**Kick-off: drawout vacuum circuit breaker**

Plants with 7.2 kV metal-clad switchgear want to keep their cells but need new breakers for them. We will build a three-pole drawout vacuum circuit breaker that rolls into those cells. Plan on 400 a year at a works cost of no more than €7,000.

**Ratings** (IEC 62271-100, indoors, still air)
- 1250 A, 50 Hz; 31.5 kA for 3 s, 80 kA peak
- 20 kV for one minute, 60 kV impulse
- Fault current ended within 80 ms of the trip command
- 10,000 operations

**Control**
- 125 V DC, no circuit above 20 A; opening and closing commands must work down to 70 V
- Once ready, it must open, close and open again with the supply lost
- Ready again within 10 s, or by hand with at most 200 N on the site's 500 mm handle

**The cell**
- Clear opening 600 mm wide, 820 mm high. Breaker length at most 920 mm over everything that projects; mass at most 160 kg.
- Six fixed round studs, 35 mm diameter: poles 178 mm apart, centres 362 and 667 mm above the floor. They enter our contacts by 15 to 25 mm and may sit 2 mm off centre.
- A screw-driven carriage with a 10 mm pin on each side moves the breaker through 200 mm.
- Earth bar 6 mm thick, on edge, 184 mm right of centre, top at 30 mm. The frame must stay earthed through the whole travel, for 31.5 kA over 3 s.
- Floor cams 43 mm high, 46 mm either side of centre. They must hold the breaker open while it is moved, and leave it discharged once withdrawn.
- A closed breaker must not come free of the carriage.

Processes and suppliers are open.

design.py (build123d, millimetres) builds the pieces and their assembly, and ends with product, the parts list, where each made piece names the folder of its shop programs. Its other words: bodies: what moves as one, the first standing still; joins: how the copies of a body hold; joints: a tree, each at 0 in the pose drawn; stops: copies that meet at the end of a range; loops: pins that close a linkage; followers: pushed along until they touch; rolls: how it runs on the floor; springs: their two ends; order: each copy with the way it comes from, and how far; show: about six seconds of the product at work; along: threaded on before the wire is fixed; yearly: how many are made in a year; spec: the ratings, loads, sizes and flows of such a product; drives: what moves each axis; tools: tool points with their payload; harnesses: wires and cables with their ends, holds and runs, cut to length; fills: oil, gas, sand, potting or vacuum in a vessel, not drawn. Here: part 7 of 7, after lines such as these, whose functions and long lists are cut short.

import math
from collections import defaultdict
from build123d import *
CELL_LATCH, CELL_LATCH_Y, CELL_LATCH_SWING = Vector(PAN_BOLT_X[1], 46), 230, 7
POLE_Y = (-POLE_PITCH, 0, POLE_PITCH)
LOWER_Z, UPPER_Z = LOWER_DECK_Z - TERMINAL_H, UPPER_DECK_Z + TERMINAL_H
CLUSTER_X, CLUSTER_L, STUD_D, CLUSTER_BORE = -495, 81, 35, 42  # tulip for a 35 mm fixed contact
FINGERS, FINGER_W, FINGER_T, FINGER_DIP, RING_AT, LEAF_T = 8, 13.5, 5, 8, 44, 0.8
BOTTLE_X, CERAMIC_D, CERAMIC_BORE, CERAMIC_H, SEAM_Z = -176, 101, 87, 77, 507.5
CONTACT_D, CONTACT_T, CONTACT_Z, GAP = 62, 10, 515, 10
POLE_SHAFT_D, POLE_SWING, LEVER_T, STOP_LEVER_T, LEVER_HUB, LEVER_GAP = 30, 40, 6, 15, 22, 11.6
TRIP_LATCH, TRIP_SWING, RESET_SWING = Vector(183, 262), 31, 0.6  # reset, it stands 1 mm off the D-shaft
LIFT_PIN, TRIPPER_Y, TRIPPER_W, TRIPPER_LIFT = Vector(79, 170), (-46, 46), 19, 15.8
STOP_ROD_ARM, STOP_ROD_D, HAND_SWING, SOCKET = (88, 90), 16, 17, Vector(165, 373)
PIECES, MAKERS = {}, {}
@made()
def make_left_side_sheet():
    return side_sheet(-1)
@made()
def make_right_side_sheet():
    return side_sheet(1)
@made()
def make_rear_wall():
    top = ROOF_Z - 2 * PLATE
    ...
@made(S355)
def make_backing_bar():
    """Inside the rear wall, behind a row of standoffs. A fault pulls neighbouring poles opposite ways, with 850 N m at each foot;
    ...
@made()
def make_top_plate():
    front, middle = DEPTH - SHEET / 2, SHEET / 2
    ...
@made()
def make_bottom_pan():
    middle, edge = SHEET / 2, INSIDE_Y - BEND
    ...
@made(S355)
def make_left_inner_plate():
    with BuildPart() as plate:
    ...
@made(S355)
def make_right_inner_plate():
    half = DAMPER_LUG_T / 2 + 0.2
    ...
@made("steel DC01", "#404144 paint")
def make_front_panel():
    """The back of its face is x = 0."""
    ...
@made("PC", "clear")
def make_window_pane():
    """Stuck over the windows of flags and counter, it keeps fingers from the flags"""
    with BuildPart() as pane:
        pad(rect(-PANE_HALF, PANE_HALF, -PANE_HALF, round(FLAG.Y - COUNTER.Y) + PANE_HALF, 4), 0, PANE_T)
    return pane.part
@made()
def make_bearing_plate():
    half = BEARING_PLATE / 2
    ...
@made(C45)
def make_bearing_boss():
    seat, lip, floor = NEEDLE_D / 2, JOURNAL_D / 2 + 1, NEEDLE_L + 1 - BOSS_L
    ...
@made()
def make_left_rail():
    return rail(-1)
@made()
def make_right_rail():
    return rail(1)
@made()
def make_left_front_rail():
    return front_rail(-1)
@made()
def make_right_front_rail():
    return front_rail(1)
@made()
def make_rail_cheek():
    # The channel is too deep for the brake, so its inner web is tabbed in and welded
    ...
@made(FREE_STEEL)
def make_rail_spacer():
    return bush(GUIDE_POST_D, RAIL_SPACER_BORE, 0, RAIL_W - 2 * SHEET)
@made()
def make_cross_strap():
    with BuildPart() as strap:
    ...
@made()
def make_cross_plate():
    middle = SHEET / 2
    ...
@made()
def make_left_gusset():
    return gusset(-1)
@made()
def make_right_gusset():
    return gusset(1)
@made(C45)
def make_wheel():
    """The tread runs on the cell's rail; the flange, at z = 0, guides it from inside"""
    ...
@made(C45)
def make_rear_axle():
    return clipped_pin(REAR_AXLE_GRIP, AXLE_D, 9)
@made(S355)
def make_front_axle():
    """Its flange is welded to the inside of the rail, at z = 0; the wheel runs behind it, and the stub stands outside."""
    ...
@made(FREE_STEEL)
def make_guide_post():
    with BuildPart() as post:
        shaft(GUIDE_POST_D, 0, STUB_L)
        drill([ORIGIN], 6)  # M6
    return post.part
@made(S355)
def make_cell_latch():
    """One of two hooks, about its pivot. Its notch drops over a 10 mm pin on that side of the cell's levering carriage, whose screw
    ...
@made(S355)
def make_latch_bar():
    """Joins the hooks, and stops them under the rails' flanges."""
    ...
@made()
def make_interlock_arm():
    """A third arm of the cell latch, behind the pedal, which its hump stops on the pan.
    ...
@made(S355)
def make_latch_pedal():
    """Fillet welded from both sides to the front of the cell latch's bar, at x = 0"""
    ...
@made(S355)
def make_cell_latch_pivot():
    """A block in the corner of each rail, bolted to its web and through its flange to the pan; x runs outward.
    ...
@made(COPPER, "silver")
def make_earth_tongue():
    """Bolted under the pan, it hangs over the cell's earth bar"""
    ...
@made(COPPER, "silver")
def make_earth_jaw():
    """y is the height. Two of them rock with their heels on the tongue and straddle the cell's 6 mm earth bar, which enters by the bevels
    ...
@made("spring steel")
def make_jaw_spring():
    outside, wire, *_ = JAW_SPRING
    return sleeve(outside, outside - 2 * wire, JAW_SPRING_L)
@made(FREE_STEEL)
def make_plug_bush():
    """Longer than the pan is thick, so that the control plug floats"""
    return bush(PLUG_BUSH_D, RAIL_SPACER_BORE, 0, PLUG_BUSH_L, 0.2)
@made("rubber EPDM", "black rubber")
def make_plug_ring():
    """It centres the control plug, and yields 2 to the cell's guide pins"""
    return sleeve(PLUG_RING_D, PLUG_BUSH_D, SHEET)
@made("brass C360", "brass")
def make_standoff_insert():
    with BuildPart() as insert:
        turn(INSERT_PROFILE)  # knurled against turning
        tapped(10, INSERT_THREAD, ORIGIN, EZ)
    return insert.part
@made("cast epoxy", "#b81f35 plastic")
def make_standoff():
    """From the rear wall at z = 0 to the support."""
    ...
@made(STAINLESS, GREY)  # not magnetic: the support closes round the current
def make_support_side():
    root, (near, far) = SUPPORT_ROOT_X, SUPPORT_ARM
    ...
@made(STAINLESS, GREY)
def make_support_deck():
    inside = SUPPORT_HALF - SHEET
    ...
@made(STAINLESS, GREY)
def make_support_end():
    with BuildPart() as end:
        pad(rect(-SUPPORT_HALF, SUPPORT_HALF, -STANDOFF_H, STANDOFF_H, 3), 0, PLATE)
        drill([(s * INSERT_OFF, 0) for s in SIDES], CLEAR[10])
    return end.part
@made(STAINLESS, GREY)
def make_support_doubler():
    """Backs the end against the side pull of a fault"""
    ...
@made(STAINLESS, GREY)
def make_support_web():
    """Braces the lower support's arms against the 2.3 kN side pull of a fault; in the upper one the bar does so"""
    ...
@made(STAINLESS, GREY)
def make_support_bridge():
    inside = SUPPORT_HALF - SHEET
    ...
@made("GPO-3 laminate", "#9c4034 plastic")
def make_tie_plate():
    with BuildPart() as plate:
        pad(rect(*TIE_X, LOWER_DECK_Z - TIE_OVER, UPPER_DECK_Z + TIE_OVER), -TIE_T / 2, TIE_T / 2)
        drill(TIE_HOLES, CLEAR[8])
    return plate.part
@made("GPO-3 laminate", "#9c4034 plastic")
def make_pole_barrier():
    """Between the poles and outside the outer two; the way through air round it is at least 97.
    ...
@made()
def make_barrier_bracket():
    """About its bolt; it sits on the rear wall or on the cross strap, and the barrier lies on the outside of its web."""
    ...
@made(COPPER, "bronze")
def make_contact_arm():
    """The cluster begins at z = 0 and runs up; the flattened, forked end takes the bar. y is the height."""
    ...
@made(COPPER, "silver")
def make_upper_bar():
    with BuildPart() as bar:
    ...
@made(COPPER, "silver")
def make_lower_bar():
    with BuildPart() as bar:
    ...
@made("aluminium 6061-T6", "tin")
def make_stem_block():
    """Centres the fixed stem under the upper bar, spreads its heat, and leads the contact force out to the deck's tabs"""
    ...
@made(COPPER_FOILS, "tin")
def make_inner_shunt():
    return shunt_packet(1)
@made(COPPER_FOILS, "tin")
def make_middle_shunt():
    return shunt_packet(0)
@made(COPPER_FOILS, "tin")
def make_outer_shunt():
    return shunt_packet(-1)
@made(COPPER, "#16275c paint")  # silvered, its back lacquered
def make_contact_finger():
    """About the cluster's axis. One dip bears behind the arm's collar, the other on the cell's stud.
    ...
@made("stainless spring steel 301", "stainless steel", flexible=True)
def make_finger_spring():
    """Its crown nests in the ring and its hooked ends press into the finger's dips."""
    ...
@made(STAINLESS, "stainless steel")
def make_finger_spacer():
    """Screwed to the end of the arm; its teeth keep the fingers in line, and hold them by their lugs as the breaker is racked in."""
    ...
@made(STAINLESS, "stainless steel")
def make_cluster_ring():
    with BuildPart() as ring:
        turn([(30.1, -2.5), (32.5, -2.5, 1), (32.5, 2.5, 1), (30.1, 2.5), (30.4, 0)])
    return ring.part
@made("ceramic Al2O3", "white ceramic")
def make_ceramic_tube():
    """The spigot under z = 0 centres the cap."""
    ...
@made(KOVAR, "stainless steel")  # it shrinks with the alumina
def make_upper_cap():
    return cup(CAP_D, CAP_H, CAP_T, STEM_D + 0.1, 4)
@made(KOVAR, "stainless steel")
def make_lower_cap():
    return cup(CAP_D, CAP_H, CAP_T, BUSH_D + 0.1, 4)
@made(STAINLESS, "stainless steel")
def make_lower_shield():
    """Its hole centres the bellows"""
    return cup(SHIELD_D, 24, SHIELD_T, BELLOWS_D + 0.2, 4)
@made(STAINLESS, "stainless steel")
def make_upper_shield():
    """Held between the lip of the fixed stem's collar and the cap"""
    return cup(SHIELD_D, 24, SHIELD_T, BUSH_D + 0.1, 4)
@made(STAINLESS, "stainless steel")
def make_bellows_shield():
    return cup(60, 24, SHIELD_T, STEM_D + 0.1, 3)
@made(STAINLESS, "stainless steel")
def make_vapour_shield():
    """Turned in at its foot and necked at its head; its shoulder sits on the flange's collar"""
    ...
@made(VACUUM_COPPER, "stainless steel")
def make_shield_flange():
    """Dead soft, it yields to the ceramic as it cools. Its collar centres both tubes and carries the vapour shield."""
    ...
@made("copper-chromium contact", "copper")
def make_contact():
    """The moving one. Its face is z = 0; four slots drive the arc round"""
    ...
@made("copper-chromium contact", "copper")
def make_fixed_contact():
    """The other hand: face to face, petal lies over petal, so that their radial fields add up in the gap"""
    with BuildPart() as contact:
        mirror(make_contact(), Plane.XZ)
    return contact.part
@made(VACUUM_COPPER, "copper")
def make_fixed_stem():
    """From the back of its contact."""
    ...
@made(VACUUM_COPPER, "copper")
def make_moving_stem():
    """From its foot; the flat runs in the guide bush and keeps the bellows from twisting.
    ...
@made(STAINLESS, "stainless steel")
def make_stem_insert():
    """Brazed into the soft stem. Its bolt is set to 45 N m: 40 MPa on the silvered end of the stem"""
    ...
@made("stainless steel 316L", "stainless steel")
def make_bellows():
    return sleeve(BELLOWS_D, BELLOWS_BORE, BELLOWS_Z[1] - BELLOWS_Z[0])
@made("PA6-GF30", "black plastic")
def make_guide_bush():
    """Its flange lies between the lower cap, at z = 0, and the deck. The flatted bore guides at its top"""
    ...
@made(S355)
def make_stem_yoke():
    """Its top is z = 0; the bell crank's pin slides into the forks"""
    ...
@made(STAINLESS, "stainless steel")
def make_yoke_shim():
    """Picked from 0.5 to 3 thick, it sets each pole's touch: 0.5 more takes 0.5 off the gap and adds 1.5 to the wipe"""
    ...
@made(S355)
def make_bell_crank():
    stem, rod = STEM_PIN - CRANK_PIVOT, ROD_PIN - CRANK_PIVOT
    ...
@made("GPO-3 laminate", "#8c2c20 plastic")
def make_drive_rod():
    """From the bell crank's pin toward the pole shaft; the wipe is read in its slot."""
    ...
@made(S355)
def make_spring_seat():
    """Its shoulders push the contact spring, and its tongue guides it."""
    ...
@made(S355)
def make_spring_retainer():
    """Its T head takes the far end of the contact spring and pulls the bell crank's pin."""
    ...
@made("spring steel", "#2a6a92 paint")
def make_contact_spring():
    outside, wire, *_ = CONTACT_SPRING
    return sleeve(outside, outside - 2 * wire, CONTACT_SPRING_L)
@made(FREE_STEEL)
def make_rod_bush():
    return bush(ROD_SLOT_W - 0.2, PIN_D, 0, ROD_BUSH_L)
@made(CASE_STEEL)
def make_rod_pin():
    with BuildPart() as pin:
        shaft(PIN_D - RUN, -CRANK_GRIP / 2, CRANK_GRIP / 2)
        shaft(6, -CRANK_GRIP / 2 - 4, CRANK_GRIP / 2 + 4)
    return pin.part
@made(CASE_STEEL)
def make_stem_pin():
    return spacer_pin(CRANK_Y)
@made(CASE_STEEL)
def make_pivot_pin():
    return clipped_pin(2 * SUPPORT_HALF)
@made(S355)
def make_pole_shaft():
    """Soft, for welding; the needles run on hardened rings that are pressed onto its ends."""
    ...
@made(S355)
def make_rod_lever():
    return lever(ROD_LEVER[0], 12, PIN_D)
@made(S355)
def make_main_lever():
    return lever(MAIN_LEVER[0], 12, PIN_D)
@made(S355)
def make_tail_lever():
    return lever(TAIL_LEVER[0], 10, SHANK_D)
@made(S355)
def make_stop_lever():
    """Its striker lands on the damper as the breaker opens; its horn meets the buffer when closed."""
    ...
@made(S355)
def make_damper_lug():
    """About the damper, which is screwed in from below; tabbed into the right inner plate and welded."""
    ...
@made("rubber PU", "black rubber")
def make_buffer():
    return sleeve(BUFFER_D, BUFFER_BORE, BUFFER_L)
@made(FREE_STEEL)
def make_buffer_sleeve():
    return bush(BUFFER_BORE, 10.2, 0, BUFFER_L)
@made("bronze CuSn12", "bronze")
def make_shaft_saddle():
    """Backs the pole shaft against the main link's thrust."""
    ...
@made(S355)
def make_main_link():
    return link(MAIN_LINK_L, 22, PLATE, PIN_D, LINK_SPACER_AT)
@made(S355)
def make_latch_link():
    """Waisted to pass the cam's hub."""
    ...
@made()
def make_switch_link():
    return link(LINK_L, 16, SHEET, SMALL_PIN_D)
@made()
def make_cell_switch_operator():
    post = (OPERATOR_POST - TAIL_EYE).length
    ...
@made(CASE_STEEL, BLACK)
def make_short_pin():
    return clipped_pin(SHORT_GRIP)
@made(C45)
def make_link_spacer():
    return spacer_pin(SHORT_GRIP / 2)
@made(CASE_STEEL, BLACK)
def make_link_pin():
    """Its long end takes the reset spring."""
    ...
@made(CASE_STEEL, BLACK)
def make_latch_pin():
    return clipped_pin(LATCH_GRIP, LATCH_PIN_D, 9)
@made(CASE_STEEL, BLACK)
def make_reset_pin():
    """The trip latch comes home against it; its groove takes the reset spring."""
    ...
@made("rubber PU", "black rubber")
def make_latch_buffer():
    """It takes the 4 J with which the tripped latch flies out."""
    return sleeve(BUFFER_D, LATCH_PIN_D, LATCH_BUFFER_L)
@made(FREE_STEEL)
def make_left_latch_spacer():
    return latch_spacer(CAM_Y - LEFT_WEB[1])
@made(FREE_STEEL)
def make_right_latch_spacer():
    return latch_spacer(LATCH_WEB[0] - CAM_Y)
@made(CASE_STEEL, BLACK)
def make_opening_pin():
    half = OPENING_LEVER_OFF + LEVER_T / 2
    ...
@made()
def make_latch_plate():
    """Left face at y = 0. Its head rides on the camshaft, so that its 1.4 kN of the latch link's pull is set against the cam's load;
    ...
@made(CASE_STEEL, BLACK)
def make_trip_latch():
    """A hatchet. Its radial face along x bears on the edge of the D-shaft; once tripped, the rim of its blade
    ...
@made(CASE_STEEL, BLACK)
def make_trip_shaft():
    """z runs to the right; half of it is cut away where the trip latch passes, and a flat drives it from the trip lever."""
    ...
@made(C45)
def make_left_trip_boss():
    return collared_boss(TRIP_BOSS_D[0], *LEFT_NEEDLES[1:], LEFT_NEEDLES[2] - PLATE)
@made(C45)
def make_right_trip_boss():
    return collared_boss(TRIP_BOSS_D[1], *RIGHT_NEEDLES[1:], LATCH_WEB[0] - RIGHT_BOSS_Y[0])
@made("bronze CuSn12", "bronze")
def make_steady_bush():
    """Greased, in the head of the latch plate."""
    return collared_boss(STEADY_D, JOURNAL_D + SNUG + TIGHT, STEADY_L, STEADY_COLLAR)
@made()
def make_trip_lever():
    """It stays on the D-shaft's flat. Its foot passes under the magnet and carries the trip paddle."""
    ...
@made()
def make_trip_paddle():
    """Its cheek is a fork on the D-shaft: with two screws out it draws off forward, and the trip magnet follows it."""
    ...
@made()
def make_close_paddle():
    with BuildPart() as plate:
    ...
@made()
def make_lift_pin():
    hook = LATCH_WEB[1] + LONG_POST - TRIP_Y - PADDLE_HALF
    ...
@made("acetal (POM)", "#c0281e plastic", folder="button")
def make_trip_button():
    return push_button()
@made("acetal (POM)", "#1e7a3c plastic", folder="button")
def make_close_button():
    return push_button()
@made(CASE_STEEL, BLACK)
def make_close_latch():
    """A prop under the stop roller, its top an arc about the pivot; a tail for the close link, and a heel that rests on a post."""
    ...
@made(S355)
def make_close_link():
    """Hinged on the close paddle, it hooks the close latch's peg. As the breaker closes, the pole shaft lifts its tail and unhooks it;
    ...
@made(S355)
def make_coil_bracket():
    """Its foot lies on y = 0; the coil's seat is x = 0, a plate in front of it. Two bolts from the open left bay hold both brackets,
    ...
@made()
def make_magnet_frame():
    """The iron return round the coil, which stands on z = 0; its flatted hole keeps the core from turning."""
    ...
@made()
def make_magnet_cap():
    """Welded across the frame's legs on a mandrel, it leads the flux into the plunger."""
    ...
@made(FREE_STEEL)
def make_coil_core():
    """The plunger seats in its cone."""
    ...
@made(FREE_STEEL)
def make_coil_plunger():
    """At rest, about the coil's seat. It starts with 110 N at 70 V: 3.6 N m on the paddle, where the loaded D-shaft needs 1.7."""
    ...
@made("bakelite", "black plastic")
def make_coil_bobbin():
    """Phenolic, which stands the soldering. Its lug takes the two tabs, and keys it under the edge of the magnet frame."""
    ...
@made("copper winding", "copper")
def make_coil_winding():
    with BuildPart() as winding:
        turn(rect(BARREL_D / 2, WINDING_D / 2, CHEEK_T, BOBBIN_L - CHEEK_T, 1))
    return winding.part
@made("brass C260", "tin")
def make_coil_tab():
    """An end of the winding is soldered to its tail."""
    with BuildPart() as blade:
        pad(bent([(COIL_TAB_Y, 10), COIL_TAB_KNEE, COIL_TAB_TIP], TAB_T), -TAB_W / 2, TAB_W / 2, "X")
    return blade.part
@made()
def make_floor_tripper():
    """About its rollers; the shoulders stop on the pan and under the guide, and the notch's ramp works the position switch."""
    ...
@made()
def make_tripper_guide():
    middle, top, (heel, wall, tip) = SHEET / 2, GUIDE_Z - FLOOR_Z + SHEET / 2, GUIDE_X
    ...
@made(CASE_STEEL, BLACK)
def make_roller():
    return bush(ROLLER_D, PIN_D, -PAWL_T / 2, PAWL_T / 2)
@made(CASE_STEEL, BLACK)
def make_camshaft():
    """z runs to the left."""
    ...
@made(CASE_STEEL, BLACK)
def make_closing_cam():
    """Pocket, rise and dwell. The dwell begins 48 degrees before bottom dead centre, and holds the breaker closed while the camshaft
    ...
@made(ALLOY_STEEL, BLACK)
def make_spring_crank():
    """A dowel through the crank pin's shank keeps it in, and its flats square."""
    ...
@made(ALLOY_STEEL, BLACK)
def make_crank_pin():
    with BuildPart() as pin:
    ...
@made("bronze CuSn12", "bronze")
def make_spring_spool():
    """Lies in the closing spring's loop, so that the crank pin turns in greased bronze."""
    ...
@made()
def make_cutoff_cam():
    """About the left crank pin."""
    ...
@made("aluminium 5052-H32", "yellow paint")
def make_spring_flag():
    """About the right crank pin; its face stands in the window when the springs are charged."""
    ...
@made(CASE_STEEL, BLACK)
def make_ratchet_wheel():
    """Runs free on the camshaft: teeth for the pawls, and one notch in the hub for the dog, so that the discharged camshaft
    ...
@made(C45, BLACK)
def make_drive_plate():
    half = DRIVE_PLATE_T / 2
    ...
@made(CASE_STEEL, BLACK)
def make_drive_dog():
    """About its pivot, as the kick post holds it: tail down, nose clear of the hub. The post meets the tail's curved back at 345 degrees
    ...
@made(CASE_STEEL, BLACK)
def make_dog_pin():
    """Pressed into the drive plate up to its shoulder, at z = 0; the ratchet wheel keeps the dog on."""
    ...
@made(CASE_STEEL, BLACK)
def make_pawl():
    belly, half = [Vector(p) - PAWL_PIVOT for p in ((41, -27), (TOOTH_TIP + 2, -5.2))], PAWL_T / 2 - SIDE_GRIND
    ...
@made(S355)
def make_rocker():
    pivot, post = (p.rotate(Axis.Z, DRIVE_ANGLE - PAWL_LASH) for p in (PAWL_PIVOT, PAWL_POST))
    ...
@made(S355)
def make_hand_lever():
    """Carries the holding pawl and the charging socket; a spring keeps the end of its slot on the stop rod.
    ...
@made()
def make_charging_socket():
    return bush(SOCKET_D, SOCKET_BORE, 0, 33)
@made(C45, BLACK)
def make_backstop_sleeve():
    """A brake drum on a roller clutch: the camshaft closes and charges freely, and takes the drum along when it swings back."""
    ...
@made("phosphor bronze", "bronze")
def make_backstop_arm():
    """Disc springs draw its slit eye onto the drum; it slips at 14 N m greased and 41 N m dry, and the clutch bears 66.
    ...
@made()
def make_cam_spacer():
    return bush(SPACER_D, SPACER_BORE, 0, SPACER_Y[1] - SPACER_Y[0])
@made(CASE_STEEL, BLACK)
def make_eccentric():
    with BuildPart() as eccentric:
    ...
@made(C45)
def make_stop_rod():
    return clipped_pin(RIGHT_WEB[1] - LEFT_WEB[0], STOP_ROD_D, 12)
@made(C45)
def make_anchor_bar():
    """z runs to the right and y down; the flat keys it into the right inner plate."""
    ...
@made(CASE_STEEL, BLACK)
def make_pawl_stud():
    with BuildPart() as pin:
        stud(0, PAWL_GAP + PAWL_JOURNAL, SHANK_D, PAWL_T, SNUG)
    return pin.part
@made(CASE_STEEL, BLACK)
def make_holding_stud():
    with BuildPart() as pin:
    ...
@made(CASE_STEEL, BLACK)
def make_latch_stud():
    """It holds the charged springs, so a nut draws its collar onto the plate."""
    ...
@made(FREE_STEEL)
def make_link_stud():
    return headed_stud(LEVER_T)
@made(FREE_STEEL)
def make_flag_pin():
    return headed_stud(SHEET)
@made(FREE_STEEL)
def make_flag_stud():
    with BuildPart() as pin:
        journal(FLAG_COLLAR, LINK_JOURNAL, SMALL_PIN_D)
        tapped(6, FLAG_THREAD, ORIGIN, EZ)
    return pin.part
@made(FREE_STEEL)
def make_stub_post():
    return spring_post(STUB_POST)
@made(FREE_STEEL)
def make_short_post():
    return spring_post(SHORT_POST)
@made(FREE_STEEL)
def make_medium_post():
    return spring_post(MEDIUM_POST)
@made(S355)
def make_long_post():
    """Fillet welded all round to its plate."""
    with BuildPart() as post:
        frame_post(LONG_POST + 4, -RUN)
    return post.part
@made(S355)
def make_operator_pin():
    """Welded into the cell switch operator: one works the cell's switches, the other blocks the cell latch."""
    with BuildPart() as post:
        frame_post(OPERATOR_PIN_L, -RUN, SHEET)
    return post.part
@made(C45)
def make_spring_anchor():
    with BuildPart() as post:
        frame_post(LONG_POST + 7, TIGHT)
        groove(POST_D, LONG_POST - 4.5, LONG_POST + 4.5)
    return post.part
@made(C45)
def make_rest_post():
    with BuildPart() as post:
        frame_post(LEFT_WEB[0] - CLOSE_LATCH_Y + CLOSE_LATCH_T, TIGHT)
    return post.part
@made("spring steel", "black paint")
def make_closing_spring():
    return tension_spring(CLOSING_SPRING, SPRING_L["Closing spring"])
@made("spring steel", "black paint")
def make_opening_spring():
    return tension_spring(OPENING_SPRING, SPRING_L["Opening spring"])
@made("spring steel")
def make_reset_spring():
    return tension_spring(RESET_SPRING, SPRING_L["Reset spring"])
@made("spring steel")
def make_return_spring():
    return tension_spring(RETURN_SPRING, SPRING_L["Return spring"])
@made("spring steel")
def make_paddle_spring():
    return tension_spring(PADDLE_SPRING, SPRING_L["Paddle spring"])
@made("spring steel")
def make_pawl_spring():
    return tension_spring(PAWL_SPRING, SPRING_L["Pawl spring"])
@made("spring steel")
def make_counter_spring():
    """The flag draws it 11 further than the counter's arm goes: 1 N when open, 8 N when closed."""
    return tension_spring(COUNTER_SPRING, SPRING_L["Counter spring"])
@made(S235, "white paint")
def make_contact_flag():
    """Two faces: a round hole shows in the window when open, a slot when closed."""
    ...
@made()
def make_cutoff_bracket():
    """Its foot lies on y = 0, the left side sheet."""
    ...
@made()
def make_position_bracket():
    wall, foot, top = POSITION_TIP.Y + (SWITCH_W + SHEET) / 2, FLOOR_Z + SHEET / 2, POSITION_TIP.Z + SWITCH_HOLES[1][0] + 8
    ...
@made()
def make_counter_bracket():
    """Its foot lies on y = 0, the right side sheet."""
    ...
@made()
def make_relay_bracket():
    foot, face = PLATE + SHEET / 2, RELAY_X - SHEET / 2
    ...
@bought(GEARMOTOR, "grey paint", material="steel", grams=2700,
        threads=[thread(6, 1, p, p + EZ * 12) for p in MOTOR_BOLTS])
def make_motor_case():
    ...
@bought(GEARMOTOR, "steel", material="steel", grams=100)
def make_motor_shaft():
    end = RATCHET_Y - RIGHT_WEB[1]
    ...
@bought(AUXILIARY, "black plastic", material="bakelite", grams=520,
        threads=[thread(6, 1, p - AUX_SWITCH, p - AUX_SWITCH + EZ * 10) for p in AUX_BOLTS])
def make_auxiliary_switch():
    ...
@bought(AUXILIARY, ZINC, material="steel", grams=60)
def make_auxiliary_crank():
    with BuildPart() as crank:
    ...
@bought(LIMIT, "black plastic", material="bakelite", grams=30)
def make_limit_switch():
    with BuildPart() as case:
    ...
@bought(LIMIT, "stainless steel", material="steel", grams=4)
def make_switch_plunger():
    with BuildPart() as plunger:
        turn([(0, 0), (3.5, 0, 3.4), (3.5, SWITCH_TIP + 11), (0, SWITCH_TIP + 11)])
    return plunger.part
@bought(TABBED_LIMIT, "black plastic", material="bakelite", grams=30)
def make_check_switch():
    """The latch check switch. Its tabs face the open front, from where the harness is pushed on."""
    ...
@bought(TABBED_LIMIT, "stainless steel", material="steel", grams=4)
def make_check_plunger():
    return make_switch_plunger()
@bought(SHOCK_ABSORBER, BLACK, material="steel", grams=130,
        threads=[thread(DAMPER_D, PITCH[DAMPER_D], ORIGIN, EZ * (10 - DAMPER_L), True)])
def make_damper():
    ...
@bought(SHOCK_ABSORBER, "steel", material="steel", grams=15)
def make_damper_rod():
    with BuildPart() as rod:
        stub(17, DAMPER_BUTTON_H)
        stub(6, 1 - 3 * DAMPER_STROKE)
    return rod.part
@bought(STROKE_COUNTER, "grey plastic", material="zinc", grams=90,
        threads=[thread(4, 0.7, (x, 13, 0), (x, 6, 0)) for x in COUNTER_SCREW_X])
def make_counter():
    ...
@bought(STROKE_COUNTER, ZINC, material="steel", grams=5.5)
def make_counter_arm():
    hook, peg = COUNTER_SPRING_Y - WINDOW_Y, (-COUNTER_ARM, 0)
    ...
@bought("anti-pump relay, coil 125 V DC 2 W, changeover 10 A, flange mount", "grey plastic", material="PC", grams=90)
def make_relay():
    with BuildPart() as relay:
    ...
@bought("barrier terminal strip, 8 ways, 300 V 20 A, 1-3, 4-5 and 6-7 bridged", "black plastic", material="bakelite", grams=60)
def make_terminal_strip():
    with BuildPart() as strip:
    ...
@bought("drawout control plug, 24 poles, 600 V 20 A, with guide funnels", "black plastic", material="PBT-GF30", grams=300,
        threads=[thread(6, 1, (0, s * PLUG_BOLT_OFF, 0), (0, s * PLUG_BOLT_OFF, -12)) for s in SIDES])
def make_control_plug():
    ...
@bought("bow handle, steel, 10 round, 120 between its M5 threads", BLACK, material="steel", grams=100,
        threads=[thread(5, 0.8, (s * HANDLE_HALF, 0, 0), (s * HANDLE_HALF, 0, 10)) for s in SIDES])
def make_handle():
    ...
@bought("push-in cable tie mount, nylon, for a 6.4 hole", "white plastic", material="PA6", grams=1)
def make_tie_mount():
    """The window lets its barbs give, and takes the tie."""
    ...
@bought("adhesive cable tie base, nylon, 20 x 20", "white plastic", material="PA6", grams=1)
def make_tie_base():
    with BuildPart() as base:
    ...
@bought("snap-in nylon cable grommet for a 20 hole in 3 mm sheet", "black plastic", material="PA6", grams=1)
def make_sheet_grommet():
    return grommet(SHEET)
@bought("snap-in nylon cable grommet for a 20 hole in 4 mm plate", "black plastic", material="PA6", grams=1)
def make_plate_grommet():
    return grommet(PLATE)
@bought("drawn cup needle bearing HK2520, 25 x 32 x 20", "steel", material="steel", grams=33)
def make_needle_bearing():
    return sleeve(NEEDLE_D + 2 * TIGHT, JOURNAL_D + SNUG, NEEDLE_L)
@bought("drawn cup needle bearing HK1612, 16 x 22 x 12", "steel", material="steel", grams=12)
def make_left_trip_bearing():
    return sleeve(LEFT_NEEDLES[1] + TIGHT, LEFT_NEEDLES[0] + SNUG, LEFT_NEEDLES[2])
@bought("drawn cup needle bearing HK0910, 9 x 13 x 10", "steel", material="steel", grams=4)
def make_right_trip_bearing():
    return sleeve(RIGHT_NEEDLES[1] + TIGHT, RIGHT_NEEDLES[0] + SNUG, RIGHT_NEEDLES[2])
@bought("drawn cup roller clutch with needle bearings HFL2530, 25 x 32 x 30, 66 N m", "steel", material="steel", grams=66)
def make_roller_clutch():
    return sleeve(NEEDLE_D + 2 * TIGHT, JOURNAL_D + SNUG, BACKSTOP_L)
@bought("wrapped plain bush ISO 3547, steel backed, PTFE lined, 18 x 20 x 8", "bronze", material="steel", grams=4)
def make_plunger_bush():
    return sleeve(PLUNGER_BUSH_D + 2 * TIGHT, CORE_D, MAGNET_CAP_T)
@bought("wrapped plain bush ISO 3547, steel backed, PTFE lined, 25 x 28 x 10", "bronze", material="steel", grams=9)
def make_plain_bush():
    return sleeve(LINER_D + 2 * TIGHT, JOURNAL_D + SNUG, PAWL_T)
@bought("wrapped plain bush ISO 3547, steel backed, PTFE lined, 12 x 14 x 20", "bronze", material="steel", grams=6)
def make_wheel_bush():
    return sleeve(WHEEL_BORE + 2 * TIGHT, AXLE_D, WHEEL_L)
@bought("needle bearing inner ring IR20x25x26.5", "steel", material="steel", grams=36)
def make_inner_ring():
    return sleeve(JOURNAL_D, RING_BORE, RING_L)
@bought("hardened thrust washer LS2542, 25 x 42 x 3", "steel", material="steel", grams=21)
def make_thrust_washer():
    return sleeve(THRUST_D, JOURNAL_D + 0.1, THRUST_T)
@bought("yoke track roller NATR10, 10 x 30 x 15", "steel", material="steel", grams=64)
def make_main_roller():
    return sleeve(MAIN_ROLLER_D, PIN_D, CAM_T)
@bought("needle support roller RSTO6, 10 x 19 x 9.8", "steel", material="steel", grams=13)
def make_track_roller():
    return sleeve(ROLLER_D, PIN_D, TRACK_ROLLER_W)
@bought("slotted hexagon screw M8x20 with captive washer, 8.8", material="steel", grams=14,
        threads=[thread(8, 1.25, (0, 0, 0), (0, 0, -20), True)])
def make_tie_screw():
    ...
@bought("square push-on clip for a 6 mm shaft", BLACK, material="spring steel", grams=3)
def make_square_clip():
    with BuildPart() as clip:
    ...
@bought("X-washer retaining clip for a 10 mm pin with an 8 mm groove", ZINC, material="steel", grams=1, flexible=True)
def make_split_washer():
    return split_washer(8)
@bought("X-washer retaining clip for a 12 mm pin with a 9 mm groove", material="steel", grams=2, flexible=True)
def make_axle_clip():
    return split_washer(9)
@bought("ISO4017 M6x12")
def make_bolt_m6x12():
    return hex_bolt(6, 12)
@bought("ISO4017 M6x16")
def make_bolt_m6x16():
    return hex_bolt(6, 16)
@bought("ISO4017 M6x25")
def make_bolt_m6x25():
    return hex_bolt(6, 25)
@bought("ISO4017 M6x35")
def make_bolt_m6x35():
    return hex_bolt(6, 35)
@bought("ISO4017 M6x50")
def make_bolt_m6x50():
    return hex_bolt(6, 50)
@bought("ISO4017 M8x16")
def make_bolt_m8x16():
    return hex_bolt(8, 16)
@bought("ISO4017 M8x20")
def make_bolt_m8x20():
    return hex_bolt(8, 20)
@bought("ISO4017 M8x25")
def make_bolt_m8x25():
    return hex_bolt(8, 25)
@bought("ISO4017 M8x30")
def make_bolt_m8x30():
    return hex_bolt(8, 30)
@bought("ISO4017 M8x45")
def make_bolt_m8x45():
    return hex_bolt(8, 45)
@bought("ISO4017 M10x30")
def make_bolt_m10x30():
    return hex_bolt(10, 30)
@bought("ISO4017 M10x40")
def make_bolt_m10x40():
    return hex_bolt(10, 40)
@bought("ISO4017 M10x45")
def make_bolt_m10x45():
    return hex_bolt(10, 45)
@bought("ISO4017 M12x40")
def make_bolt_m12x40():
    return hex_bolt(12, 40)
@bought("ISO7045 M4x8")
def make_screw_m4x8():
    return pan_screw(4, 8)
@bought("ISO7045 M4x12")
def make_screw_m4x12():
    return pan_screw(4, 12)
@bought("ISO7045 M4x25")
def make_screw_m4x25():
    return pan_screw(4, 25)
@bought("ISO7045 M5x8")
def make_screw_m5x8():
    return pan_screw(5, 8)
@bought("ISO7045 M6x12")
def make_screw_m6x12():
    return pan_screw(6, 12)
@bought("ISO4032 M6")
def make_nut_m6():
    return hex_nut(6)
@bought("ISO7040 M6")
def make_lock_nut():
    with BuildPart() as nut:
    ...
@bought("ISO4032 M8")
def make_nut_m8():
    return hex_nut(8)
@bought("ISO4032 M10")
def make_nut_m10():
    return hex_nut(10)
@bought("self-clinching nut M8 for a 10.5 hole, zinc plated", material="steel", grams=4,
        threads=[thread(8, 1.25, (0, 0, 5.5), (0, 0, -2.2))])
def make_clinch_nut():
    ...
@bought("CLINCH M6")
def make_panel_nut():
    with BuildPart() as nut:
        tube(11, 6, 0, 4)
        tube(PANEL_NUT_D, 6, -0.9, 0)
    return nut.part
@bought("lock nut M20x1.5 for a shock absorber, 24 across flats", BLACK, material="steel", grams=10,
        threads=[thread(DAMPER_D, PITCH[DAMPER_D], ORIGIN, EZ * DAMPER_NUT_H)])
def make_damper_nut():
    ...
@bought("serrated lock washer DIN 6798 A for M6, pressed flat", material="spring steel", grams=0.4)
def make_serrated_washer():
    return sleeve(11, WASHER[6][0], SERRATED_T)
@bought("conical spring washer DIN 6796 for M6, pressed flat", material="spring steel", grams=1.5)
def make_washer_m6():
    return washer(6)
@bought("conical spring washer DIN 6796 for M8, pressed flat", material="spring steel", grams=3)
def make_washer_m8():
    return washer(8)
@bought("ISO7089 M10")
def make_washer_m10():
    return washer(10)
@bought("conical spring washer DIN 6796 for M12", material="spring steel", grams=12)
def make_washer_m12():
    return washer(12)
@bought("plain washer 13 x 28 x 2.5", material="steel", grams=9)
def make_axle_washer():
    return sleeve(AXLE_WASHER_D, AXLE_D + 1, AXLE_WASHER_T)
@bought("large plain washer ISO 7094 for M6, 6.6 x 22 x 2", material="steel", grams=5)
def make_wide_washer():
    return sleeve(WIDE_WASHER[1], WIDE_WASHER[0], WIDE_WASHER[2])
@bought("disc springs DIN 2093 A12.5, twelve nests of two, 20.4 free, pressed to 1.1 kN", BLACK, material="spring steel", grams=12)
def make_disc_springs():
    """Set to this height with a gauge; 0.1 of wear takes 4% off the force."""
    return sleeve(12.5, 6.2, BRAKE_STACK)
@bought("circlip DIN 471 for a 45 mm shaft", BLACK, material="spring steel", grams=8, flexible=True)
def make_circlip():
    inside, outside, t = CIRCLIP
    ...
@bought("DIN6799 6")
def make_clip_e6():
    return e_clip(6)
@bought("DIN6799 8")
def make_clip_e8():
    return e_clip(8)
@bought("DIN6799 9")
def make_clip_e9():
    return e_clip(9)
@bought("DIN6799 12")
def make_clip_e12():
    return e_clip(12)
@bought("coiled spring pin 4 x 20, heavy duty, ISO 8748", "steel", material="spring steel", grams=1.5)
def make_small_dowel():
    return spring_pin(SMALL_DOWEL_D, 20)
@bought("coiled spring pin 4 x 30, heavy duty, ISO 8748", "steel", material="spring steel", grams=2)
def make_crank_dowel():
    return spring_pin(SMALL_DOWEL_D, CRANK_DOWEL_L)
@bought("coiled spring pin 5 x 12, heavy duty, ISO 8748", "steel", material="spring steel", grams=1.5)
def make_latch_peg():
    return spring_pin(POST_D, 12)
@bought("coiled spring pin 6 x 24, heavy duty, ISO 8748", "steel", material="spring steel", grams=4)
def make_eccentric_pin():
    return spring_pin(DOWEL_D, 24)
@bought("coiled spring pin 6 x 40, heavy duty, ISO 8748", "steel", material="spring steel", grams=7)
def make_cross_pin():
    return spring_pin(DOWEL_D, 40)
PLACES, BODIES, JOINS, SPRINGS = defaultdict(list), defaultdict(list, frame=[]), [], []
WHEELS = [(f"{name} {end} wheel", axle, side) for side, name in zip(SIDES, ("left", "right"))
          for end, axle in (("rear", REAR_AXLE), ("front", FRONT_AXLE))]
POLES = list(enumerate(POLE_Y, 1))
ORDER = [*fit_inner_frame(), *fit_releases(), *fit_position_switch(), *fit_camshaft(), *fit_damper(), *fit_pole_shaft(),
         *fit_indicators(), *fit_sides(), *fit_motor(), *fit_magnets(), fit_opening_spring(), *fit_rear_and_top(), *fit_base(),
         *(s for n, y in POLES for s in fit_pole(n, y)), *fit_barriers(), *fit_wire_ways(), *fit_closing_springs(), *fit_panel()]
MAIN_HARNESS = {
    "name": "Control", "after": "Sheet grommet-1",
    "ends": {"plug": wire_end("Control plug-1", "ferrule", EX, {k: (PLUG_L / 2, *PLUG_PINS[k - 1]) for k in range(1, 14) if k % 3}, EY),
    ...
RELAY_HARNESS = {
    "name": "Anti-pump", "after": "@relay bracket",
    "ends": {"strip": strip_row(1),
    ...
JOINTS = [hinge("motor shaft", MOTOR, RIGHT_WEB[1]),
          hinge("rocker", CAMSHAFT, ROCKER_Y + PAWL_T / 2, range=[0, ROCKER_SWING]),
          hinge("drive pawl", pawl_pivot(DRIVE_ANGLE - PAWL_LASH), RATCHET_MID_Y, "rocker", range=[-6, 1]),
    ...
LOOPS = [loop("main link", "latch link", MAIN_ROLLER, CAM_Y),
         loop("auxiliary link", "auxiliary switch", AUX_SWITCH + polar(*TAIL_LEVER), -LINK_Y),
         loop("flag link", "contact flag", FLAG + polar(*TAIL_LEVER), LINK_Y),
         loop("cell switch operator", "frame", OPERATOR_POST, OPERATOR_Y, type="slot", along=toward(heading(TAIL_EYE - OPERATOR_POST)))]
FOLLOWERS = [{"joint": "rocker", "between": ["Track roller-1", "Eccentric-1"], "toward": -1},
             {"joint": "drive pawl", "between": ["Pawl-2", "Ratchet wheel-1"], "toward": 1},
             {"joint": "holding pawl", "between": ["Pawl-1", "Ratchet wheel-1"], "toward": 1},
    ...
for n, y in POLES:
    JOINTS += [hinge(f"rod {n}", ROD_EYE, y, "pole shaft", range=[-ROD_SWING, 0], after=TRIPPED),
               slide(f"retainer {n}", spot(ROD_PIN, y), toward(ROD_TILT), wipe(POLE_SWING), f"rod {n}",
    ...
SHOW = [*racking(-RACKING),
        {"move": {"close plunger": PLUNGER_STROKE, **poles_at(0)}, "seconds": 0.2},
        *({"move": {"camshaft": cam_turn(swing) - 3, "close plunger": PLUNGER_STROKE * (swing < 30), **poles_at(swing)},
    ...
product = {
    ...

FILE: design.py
    "pieces": PIECES,
    "bodies": dict(BODIES),
    "joins": JOINS,
    "joints": JOINTS,
    "loops": LOOPS,
    "followers": FOLLOWERS,
    "springs": SPRINGS,  # also the shunts and bellows, which flex between frame and stem with little force
    "rolls": {"along": [1, 0, 0], "wheels": [[body, f"Wheel-{n}"] for n, (body, *_) in enumerate(WHEELS, 1)]},
    "stops": [{"joint": "pole shaft", "at": 0, "between": ["Stop lever-1", "Damper rod-1"]},
              {"joint": "pole shaft", "at": POLE_SWING, "between": ["Stop lever-1", "Buffer-1"]},
              {"joint": "trip latch", "at": -TRIP_SWING, "between": ["Trip latch-1", "Latch buffer-1"]},
              {"joint": "trip latch", "at": RESET_SWING, "between": ["Trip latch-1", "Reset pin-1"]},
              {"joint": "close latch", "at": 0, "between": ["Close latch-1", "Rest post-1"]},
              {"joint": "cell latch", "at": -CELL_LATCH_SWING, "between": ["Interlock arm-1", "Bottom pan-1"]},
              {"joint": "hand lever", "at": HAND_SWING, "between": ["Hand lever-1", "Stop rod-1"]},
              {"joint": "close tripper", "at": TRIPPER_LIFT, "between": ["Floor tripper-1", "Tripper guide-1"]},
              {"joint": "trip tripper", "at": TRIPPER_LIFT, "between": ["Floor tripper-2", "Tripper guide-1"]},
              *({"joint": f"stem {n}", "at": GAP, "between": [f"Contact-{n}", f"Fixed contact-{n}"]} for n, _ in POLES)],
    # The release magnets pull for 40 ms; their force is that at 70 V, where the stroke begins.
    "drives": [{"joint": "motor shaft", "by": ["Motor case-1", "Motor shaft-1"], "rated": 4, "peak": 12, "speed": 4320, "brake": False},
               *({"joint": f"{name} plunger", "by": [f"Coil winding-{n}", f"Coil plunger-{n}"], "rated": 110, "peak": 110, "speed": 400,
                  "brake": False} for n, name in enumerate(("trip", "close"), 1))],
    "tools": [{"on": f"Contact-{n}", "at": [BOTTLE_X, y, CONTACT_Z - GAP], "payload_kg": 0} for n, y in POLES],
    "fills": [{"in": f"Ceramic tube-{2 * n}", "of": "vacuum", "litres": 0.8} for n, _ in POLES],
    # Main circuit, 7.2 kV 1250 A from the cell's bars: cluster, arm, upper bar, stems and contacts, shunt, lower bar, arm, cluster.
    # Control supply, 125 V DC from the station battery, fused in the cell, through the control plug:
    #   motor, 4 A running and 16 A starting: plus, position switch, motor, cutoff switch while not charged, minus
    #   close coil, 7 A: close command, anti-pump relay, latch check switch, auxiliary b contact, coil, cutoff switch once charged, minus
    #   trip coil, 7 A: trip command, auxiliary a contact, coil, auxiliary a contact, its own minus
    #   anti-pump relay, 2 W: picks up over an auxiliary a contact and holds itself while the close command lasts
    # Earth: the jaws under the pan slide along the cell's bar; the plated sheets are bonded by their bolts, the panel by serrated washers.
    "harnesses": [MAIN_HARNESS, RELAY_HARNESS],
    "order": ORDER,  # springs go in at their fitted length, to which a tool stretches or presses them
    "show": SHOW,
    "spec": {"volts": 7200, "amps": 1250, "hz": 50, "ka": 31.5, "bil_kv": 60, "watts_lost": 183, "grams": 139000,
             "cooling": "natural air", "ip": "IP00", "size": [824, 580, 745],
             "work": [{"drive": "pole shaft", "by": "spring", "out": "stem 1", "travel": GAP}],
             "loads": [{"joint": "pole shaft", "newton_metres": 250},
                       {"on": "Fixed contact-1", "newtons": 3500, "way": [0, 0, 1], "at": [BOTTLE_X, POLE_Y[0], CONTACT_Z]}],
             "swap": {"pull": [1, 0, 0], "grip": "Handle-1", "release": "cell latch", "live": False, "tools": True},
             "mates": [[f"Contact finger-{FINGERS * k + 1}", f"tulip {STUD_D}", [CLUSTER_X - CLUSTER_L, y, z], [-1, 0, 0]]
                       for k, (y, z) in enumerate((y, z) for y in POLE_Y for z in (UPPER_Z, LOWER_Z))]},
}


def copies(name):
    shape = MAKERS[name]()
    return [place * shape for place in PLACES[name]]


if __name__ == "__main__":
    assembly = Compound(children=[
        *copies("Left side sheet"),  # Left side sheet
        *copies("Right side sheet"),  # Right side sheet
        *copies("Rear wall"),  # Rear wall
        *copies("Backing bar"),  # Backing bar
        *copies("Top plate"),  # Top plate
        *copies("Bottom pan"),  # Bottom pan
        *copies("Left inner plate"),  # Left inner plate
        *copies("Right inner plate"),  # Right inner plate
        *copies("Front panel"),  # Front panel
        *copies("Window pane"),  # Window pane
        *copies("Bearing plate"),  # Bearing plate
        *copies("Bearing boss"),  # Bearing boss
        *copies("Left rail"),  # Left rail
        *copies("Right rail"),  # Right rail
        *copies("Left front rail"),  # Left front rail
        *copies("Right front rail"),  # Right front rail
        *copies("Rail cheek"),  # Rail cheek
        *copies("Rail spacer"),  # Rail spacer
        *copies("Cross strap"),  # Cross strap
        *copies("Cross plate"),  # Cross plate
        *copies("Left gusset"),  # Left gusset
        *copies("Right gusset"),  # Right gusset
        *copies("Wheel"),  # Wheel
        *copies("Rear axle"),  # Rear axle
        *copies("Front axle"),  # Front axle
        *copies("Guide post"),  # Guide post
        *copies("Cell latch"),  # Cell latch
        *copies("Latch bar"),  # Latch bar
        *copies("Interlock arm"),  # Interlock arm
        *copies("Latch pedal"),  # Latch pedal
        *copies("Cell latch pivot"),  # Cell latch pivot
        *copies("Earth tongue"),  # Earth tongue
        *copies("Earth jaw"),  # Earth jaw
        *copies("Jaw spring"),  # Jaw spring
        *copies("Plug bush"),  # Plug bush
        *copies("Plug ring"),  # Plug ring
        *copies("Standoff insert"),  # Standoff insert
        *copies("Standoff"),  # Standoff
        *copies("Support side"),  # Support side
        *copies("Support deck"),  # Support deck
        *copies("Support end"),  # Support end
        *copies("Support doubler"),  # Support doubler
        *copies("Support web"),  # Support web
        *copies("Support bridge"),  # Support bridge
        *copies("Tie plate"),  # Tie plate
        *copies("Pole barrier"),  # Pole barrier
        *copies("Barrier bracket"),  # Barrier bracket
        *copies("Contact arm"),  # Contact arm
        *copies("Upper bar"),  # Upper bar
        *copies("Lower bar"),  # Lower bar
        *copies("Stem block"),  # Stem block
        *copies("Inner shunt"),  # Inner shunt
        *copies("Middle shunt"),  # Middle shunt
        *copies("Outer shunt"),  # Outer shunt
        *copies("Contact finger"),  # Contact finger
        *copies("Finger spring"),  # Finger spring
        *copies("Finger spacer"),  # Finger spacer
        *copies("Cluster ring"),  # Cluster ring
        *copies("Ceramic tube"),  # Ceramic tube
        *copies("Upper cap"),  # Upper cap
        *copies("Lower cap"),  # Lower cap
        *copies("Lower shield"),  # Lower shield
        *copies("Upper shield"),  # Upper shield
        *copies("Bellows shield"),  # Bellows shield
        *copies("Vapour shield"),  # Vapour shield
        *copies("Shield flange"),  # Shield flange
        *copies("Contact"),  # Contact
        *copies("Fixed contact"),  # Fixed contact
        *copies("Fixed stem"),  # Fixed stem
        *copies("Moving stem"),  # Moving stem
        *copies("Stem insert"),  # Stem insert
        *copies("Bellows"),  # Bellows
        *copies("Guide bush"),  # Guide bush
        *copies("Stem yoke"),  # Stem yoke
        *copies("Yoke shim"),  # Yoke shim
        *copies("Bell crank"),  # Bell crank
        *copies("Drive rod"),  # Drive rod
        *copies("Spring seat"),  # Spring seat
        *copies("Spring retainer"),  # Spring retainer
        *copies("Contact spring"),  # Contact spring
        *copies("Rod bush"),  # Rod bush
        *copies("Rod pin"),  # Rod pin
        *copies("Stem pin"),  # Stem pin
        *copies("Pivot pin"),  # Pivot pin
        *copies("Pole shaft"),  # Pole shaft
        *copies("Rod lever"),  # Rod lever
        *copies("Main lever"),  # Main lever
        *copies("Tail lever"),  # Tail lever
        *copies("Stop lever"),  # Stop lever
        *copies("Damper lug"),  # Damper lug
        *copies("Buffer"),  # Buffer
        *copies("Buffer sleeve"),  # Buffer sleeve
        *copies("Shaft saddle"),  # Shaft saddle
        *copies("Main link"),  # Main link
        *copies("Latch link"),  # Latch link
        *copies("Switch link"),  # Switch link
        *copies("Cell switch operator"),  # Cell switch operator
        *copies("Short pin"),  # Short pin
        *copies("Link spacer"),  # Link spacer
        *copies("Link pin"),  # Link pin
        *copies("Latch pin"),  # Latch pin
        *copies("Reset pin"),  # Reset pin
        *copies("Latch buffer"),  # Latch buffer
        *copies("Left latch spacer"),  # Left latch spacer
        *copies("Right latch spacer"),  # Right latch spacer
        *copies("Opening pin"),  # Opening pin
        *copies("Latch plate"),  # Latch plate
        *copies("Trip latch"),  # Trip latch
        *copies("Trip shaft"),  # Trip shaft
        *copies("Left trip boss"),  # Left trip boss
        *copies("Right trip boss"),  # Right trip boss
        *copies("Steady bush"),  # Steady bush
        *copies("Trip lever"),  # Trip lever
        *copies("Trip paddle"),  # Trip paddle
        *copies("Close paddle"),  # Close paddle
        *copies("Lift pin"),  # Lift pin
        *copies("Trip button"),  # Trip button
        *copies("Close button"),  # Close button
        *copies("Close latch"),  # Close latch
        *copies("Close link"),  # Close link
        *copies("Coil bracket"),  # Coil bracket
        *copies("Magnet frame"),  # Magnet frame
        *copies("Magnet cap"),  # Magnet cap
        *copies("Coil core"),  # Coil core
        *copies("Coil plunger"),  # Coil plunger
        *copies("Coil bobbin"),  # Coil bobbin
        *copies("Coil winding"),  # Coil winding
        *copies("Coil tab"),  # Coil tab
        *copies("Floor tripper"),  # Floor tripper
        *copies("Tripper guide"),  # Tripper guide
        *copies("Roller"),  # Roller
        *copies("Camshaft"),  # Camshaft
        *copies("Closing cam"),  # Closing cam
        *copies("Spring crank"),  # Spring crank
        *copies("Crank pin"),  # Crank pin
        *copies("Spring spool"),  # Spring spool
        *copies("Cutoff cam"),  # Cutoff cam
        *copies("Spring flag"),  # Spring flag
        *copies("Ratchet wheel"),  # Ratchet wheel
        *copies("Drive plate"),  # Drive plate
        *copies("Drive dog"),  # Drive dog
        *copies("Dog pin"),  # Dog pin
        *copies("Pawl"),  # Pawl
        *copies("Rocker"),  # Rocker
        *copies("Hand lever"),  # Hand lever
        *copies("Charging socket"),  # Charging socket
        *copies("Backstop sleeve"),  # Backstop sleeve
        *copies("Backstop arm"),  # Backstop arm
        *copies("Cam spacer"),  # Cam spacer
        *copies("Eccentric"),  # Eccentric
        *copies("Stop rod"),  # Stop rod
        *copies("Anchor bar"),  # Anchor bar
        *copies("Pawl stud"),  # Pawl stud
        *copies("Holding stud"),  # Holding stud
        *copies("Latch stud"),  # Latch stud
        *copies("Link stud"),  # Link stud
        *copies("Flag pin"),  # Flag pin
        *copies("Flag stud"),  # Flag stud
        *copies("Stub post"),  # Stub post
        *copies("Short post"),  # Short post
        *copies("Medium post"),  # Medium post
        *copies("Long post"),  # Long post
        *copies("Operator pin"),  # Operator pin
        *copies("Spring anchor"),  # Spring anchor
        *copies("Rest post"),  # Rest post
        *copies("Closing spring"),  # Closing spring
        *copies("Opening spring"),  # Opening spring
        *copies("Reset spring"),  # Reset spring
        *copies("Return spring"),  # Return spring
        *copies("Paddle spring"),  # Paddle spring
        *copies("Pawl spring"),  # Pawl spring
        *copies("Counter spring"),  # Counter spring
        *copies("Contact flag"),  # Contact flag
        *copies("Cutoff bracket"),  # Cutoff bracket
        *copies("Position bracket"),  # Position bracket
        *copies("Counter bracket"),  # Counter bracket
        *copies("Relay bracket"),  # Relay bracket
        *copies("Motor case"),  # Motor case
        *copies("Motor shaft"),  # Motor shaft
        *copies("Auxiliary switch"),  # Auxiliary switch
        *copies("Auxiliary crank"),  # Auxiliary crank
        *copies("Limit switch"),  # Limit switch
        *copies("Switch plunger"),  # Switch plunger
        *copies("Check switch"),  # Check switch
        *copies("Check plunger"),  # Check plunger
        *copies("Damper"),  # Damper
        *copies("Damper rod"),  # Damper rod
        *copies("Counter"),  # Counter
        *copies("Counter arm"),  # Counter arm
        *copies("Relay"),  # Relay
        *copies("Terminal strip"),  # Terminal strip
        *copies("Control plug"),  # Control plug
        *copies("Handle"),  # Handle
        *copies("Tie mount"),  # Tie mount
        *copies("Tie base"),  # Tie base
        *copies("Sheet grommet"),  # Sheet grommet
        *copies("Plate grommet"),  # Plate grommet
        *copies("Needle bearing"),  # Needle bearing
        *copies("Left trip bearing"),  # Left trip bearing
        *copies("Right trip bearing"),  # Right trip bearing
        *copies("Roller clutch"),  # Roller clutch
        *copies("Plunger bush"),  # Plunger bush
        *copies("Plain bush"),  # Plain bush
        *copies("Wheel bush"),  # Wheel bush
        *copies("Inner ring"),  # Inner ring
        *copies("Thrust washer"),  # Thrust washer
        *copies("Main roller"),  # Main roller
        *copies("Track roller"),  # Track roller
        *copies("Tie screw"),  # Tie screw
        *copies("Square clip"),  # Square clip
        *copies("Split washer"),  # Split washer
        *copies("Axle clip"),  # Axle clip
        *copies("Bolt M6x12"),  # Bolt M6x12
        *copies("Bolt M6x16"),  # Bolt M6x16
        *copies("Bolt M6x25"),  # Bolt M6x25
        *copies("Bolt M6x35"),  # Bolt M6x35
        *copies("Bolt M6x50"),  # Bolt M6x50
        *copies("Bolt M8x16"),  # Bolt M8x16
        *copies("Bolt M8x20"),  # Bolt M8x20
        *copies("Bolt M8x25"),  # Bolt M8x25
        *copies("Bolt M8x30"),  # Bolt M8x30
        *copies("Bolt M8x45"),  # Bolt M8x45
        *copies("Bolt M10x30"),  # Bolt M10x30
        *copies("Bolt M10x40"),  # Bolt M10x40
        *copies("Bolt M10x45"),  # Bolt M10x45
        *copies("Bolt M12x40"),  # Bolt M12x40
        *copies("Screw M4x8"),  # Screw M4x8
        *copies("Screw M4x12"),  # Screw M4x12
        *copies("Screw M4x25"),  # Screw M4x25
        *copies("Screw M5x8"),  # Screw M5x8
        *copies("Screw M6x12"),  # Screw M6x12
        *copies("Nut M6"),  # Nut M6
        *copies("Lock nut"),  # Lock nut
        *copies("Nut M8"),  # Nut M8
        *copies("Nut M10"),  # Nut M10
        *copies("Clinch nut"),  # Clinch nut
        *copies("Panel nut"),  # Panel nut
        *copies("Damper nut"),  # Damper nut
        *copies("Serrated washer"),  # Serrated washer
        *copies("Washer M6"),  # Washer M6
        *copies("Washer M8"),  # Washer M8
        *copies("Washer M10"),  # Washer M10
        *copies("Washer M12"),  # Washer M12
        *copies("Axle washer"),  # Axle washer
        *copies("Wide washer"),  # Wide washer
        *copies("Disc springs"),  # Disc springs
        *copies("Circlip"),  # Circlip
        *copies("Clip E6"),  # Clip E6
        *copies("Clip E8"),  # Clip E8
        *copies("Clip E9"),  # Clip E9
        *copies("Clip E12"),  # Clip E12
        *copies("Small dowel"),  # Small dowel
        *copies("Crank dowel"),  # Crank dowel
        *copies("Latch peg"),  # Latch peg
        *copies("Eccentric pin"),  # Eccentric pin
        *copies("Cross pin"),  # Cross pin
    ])
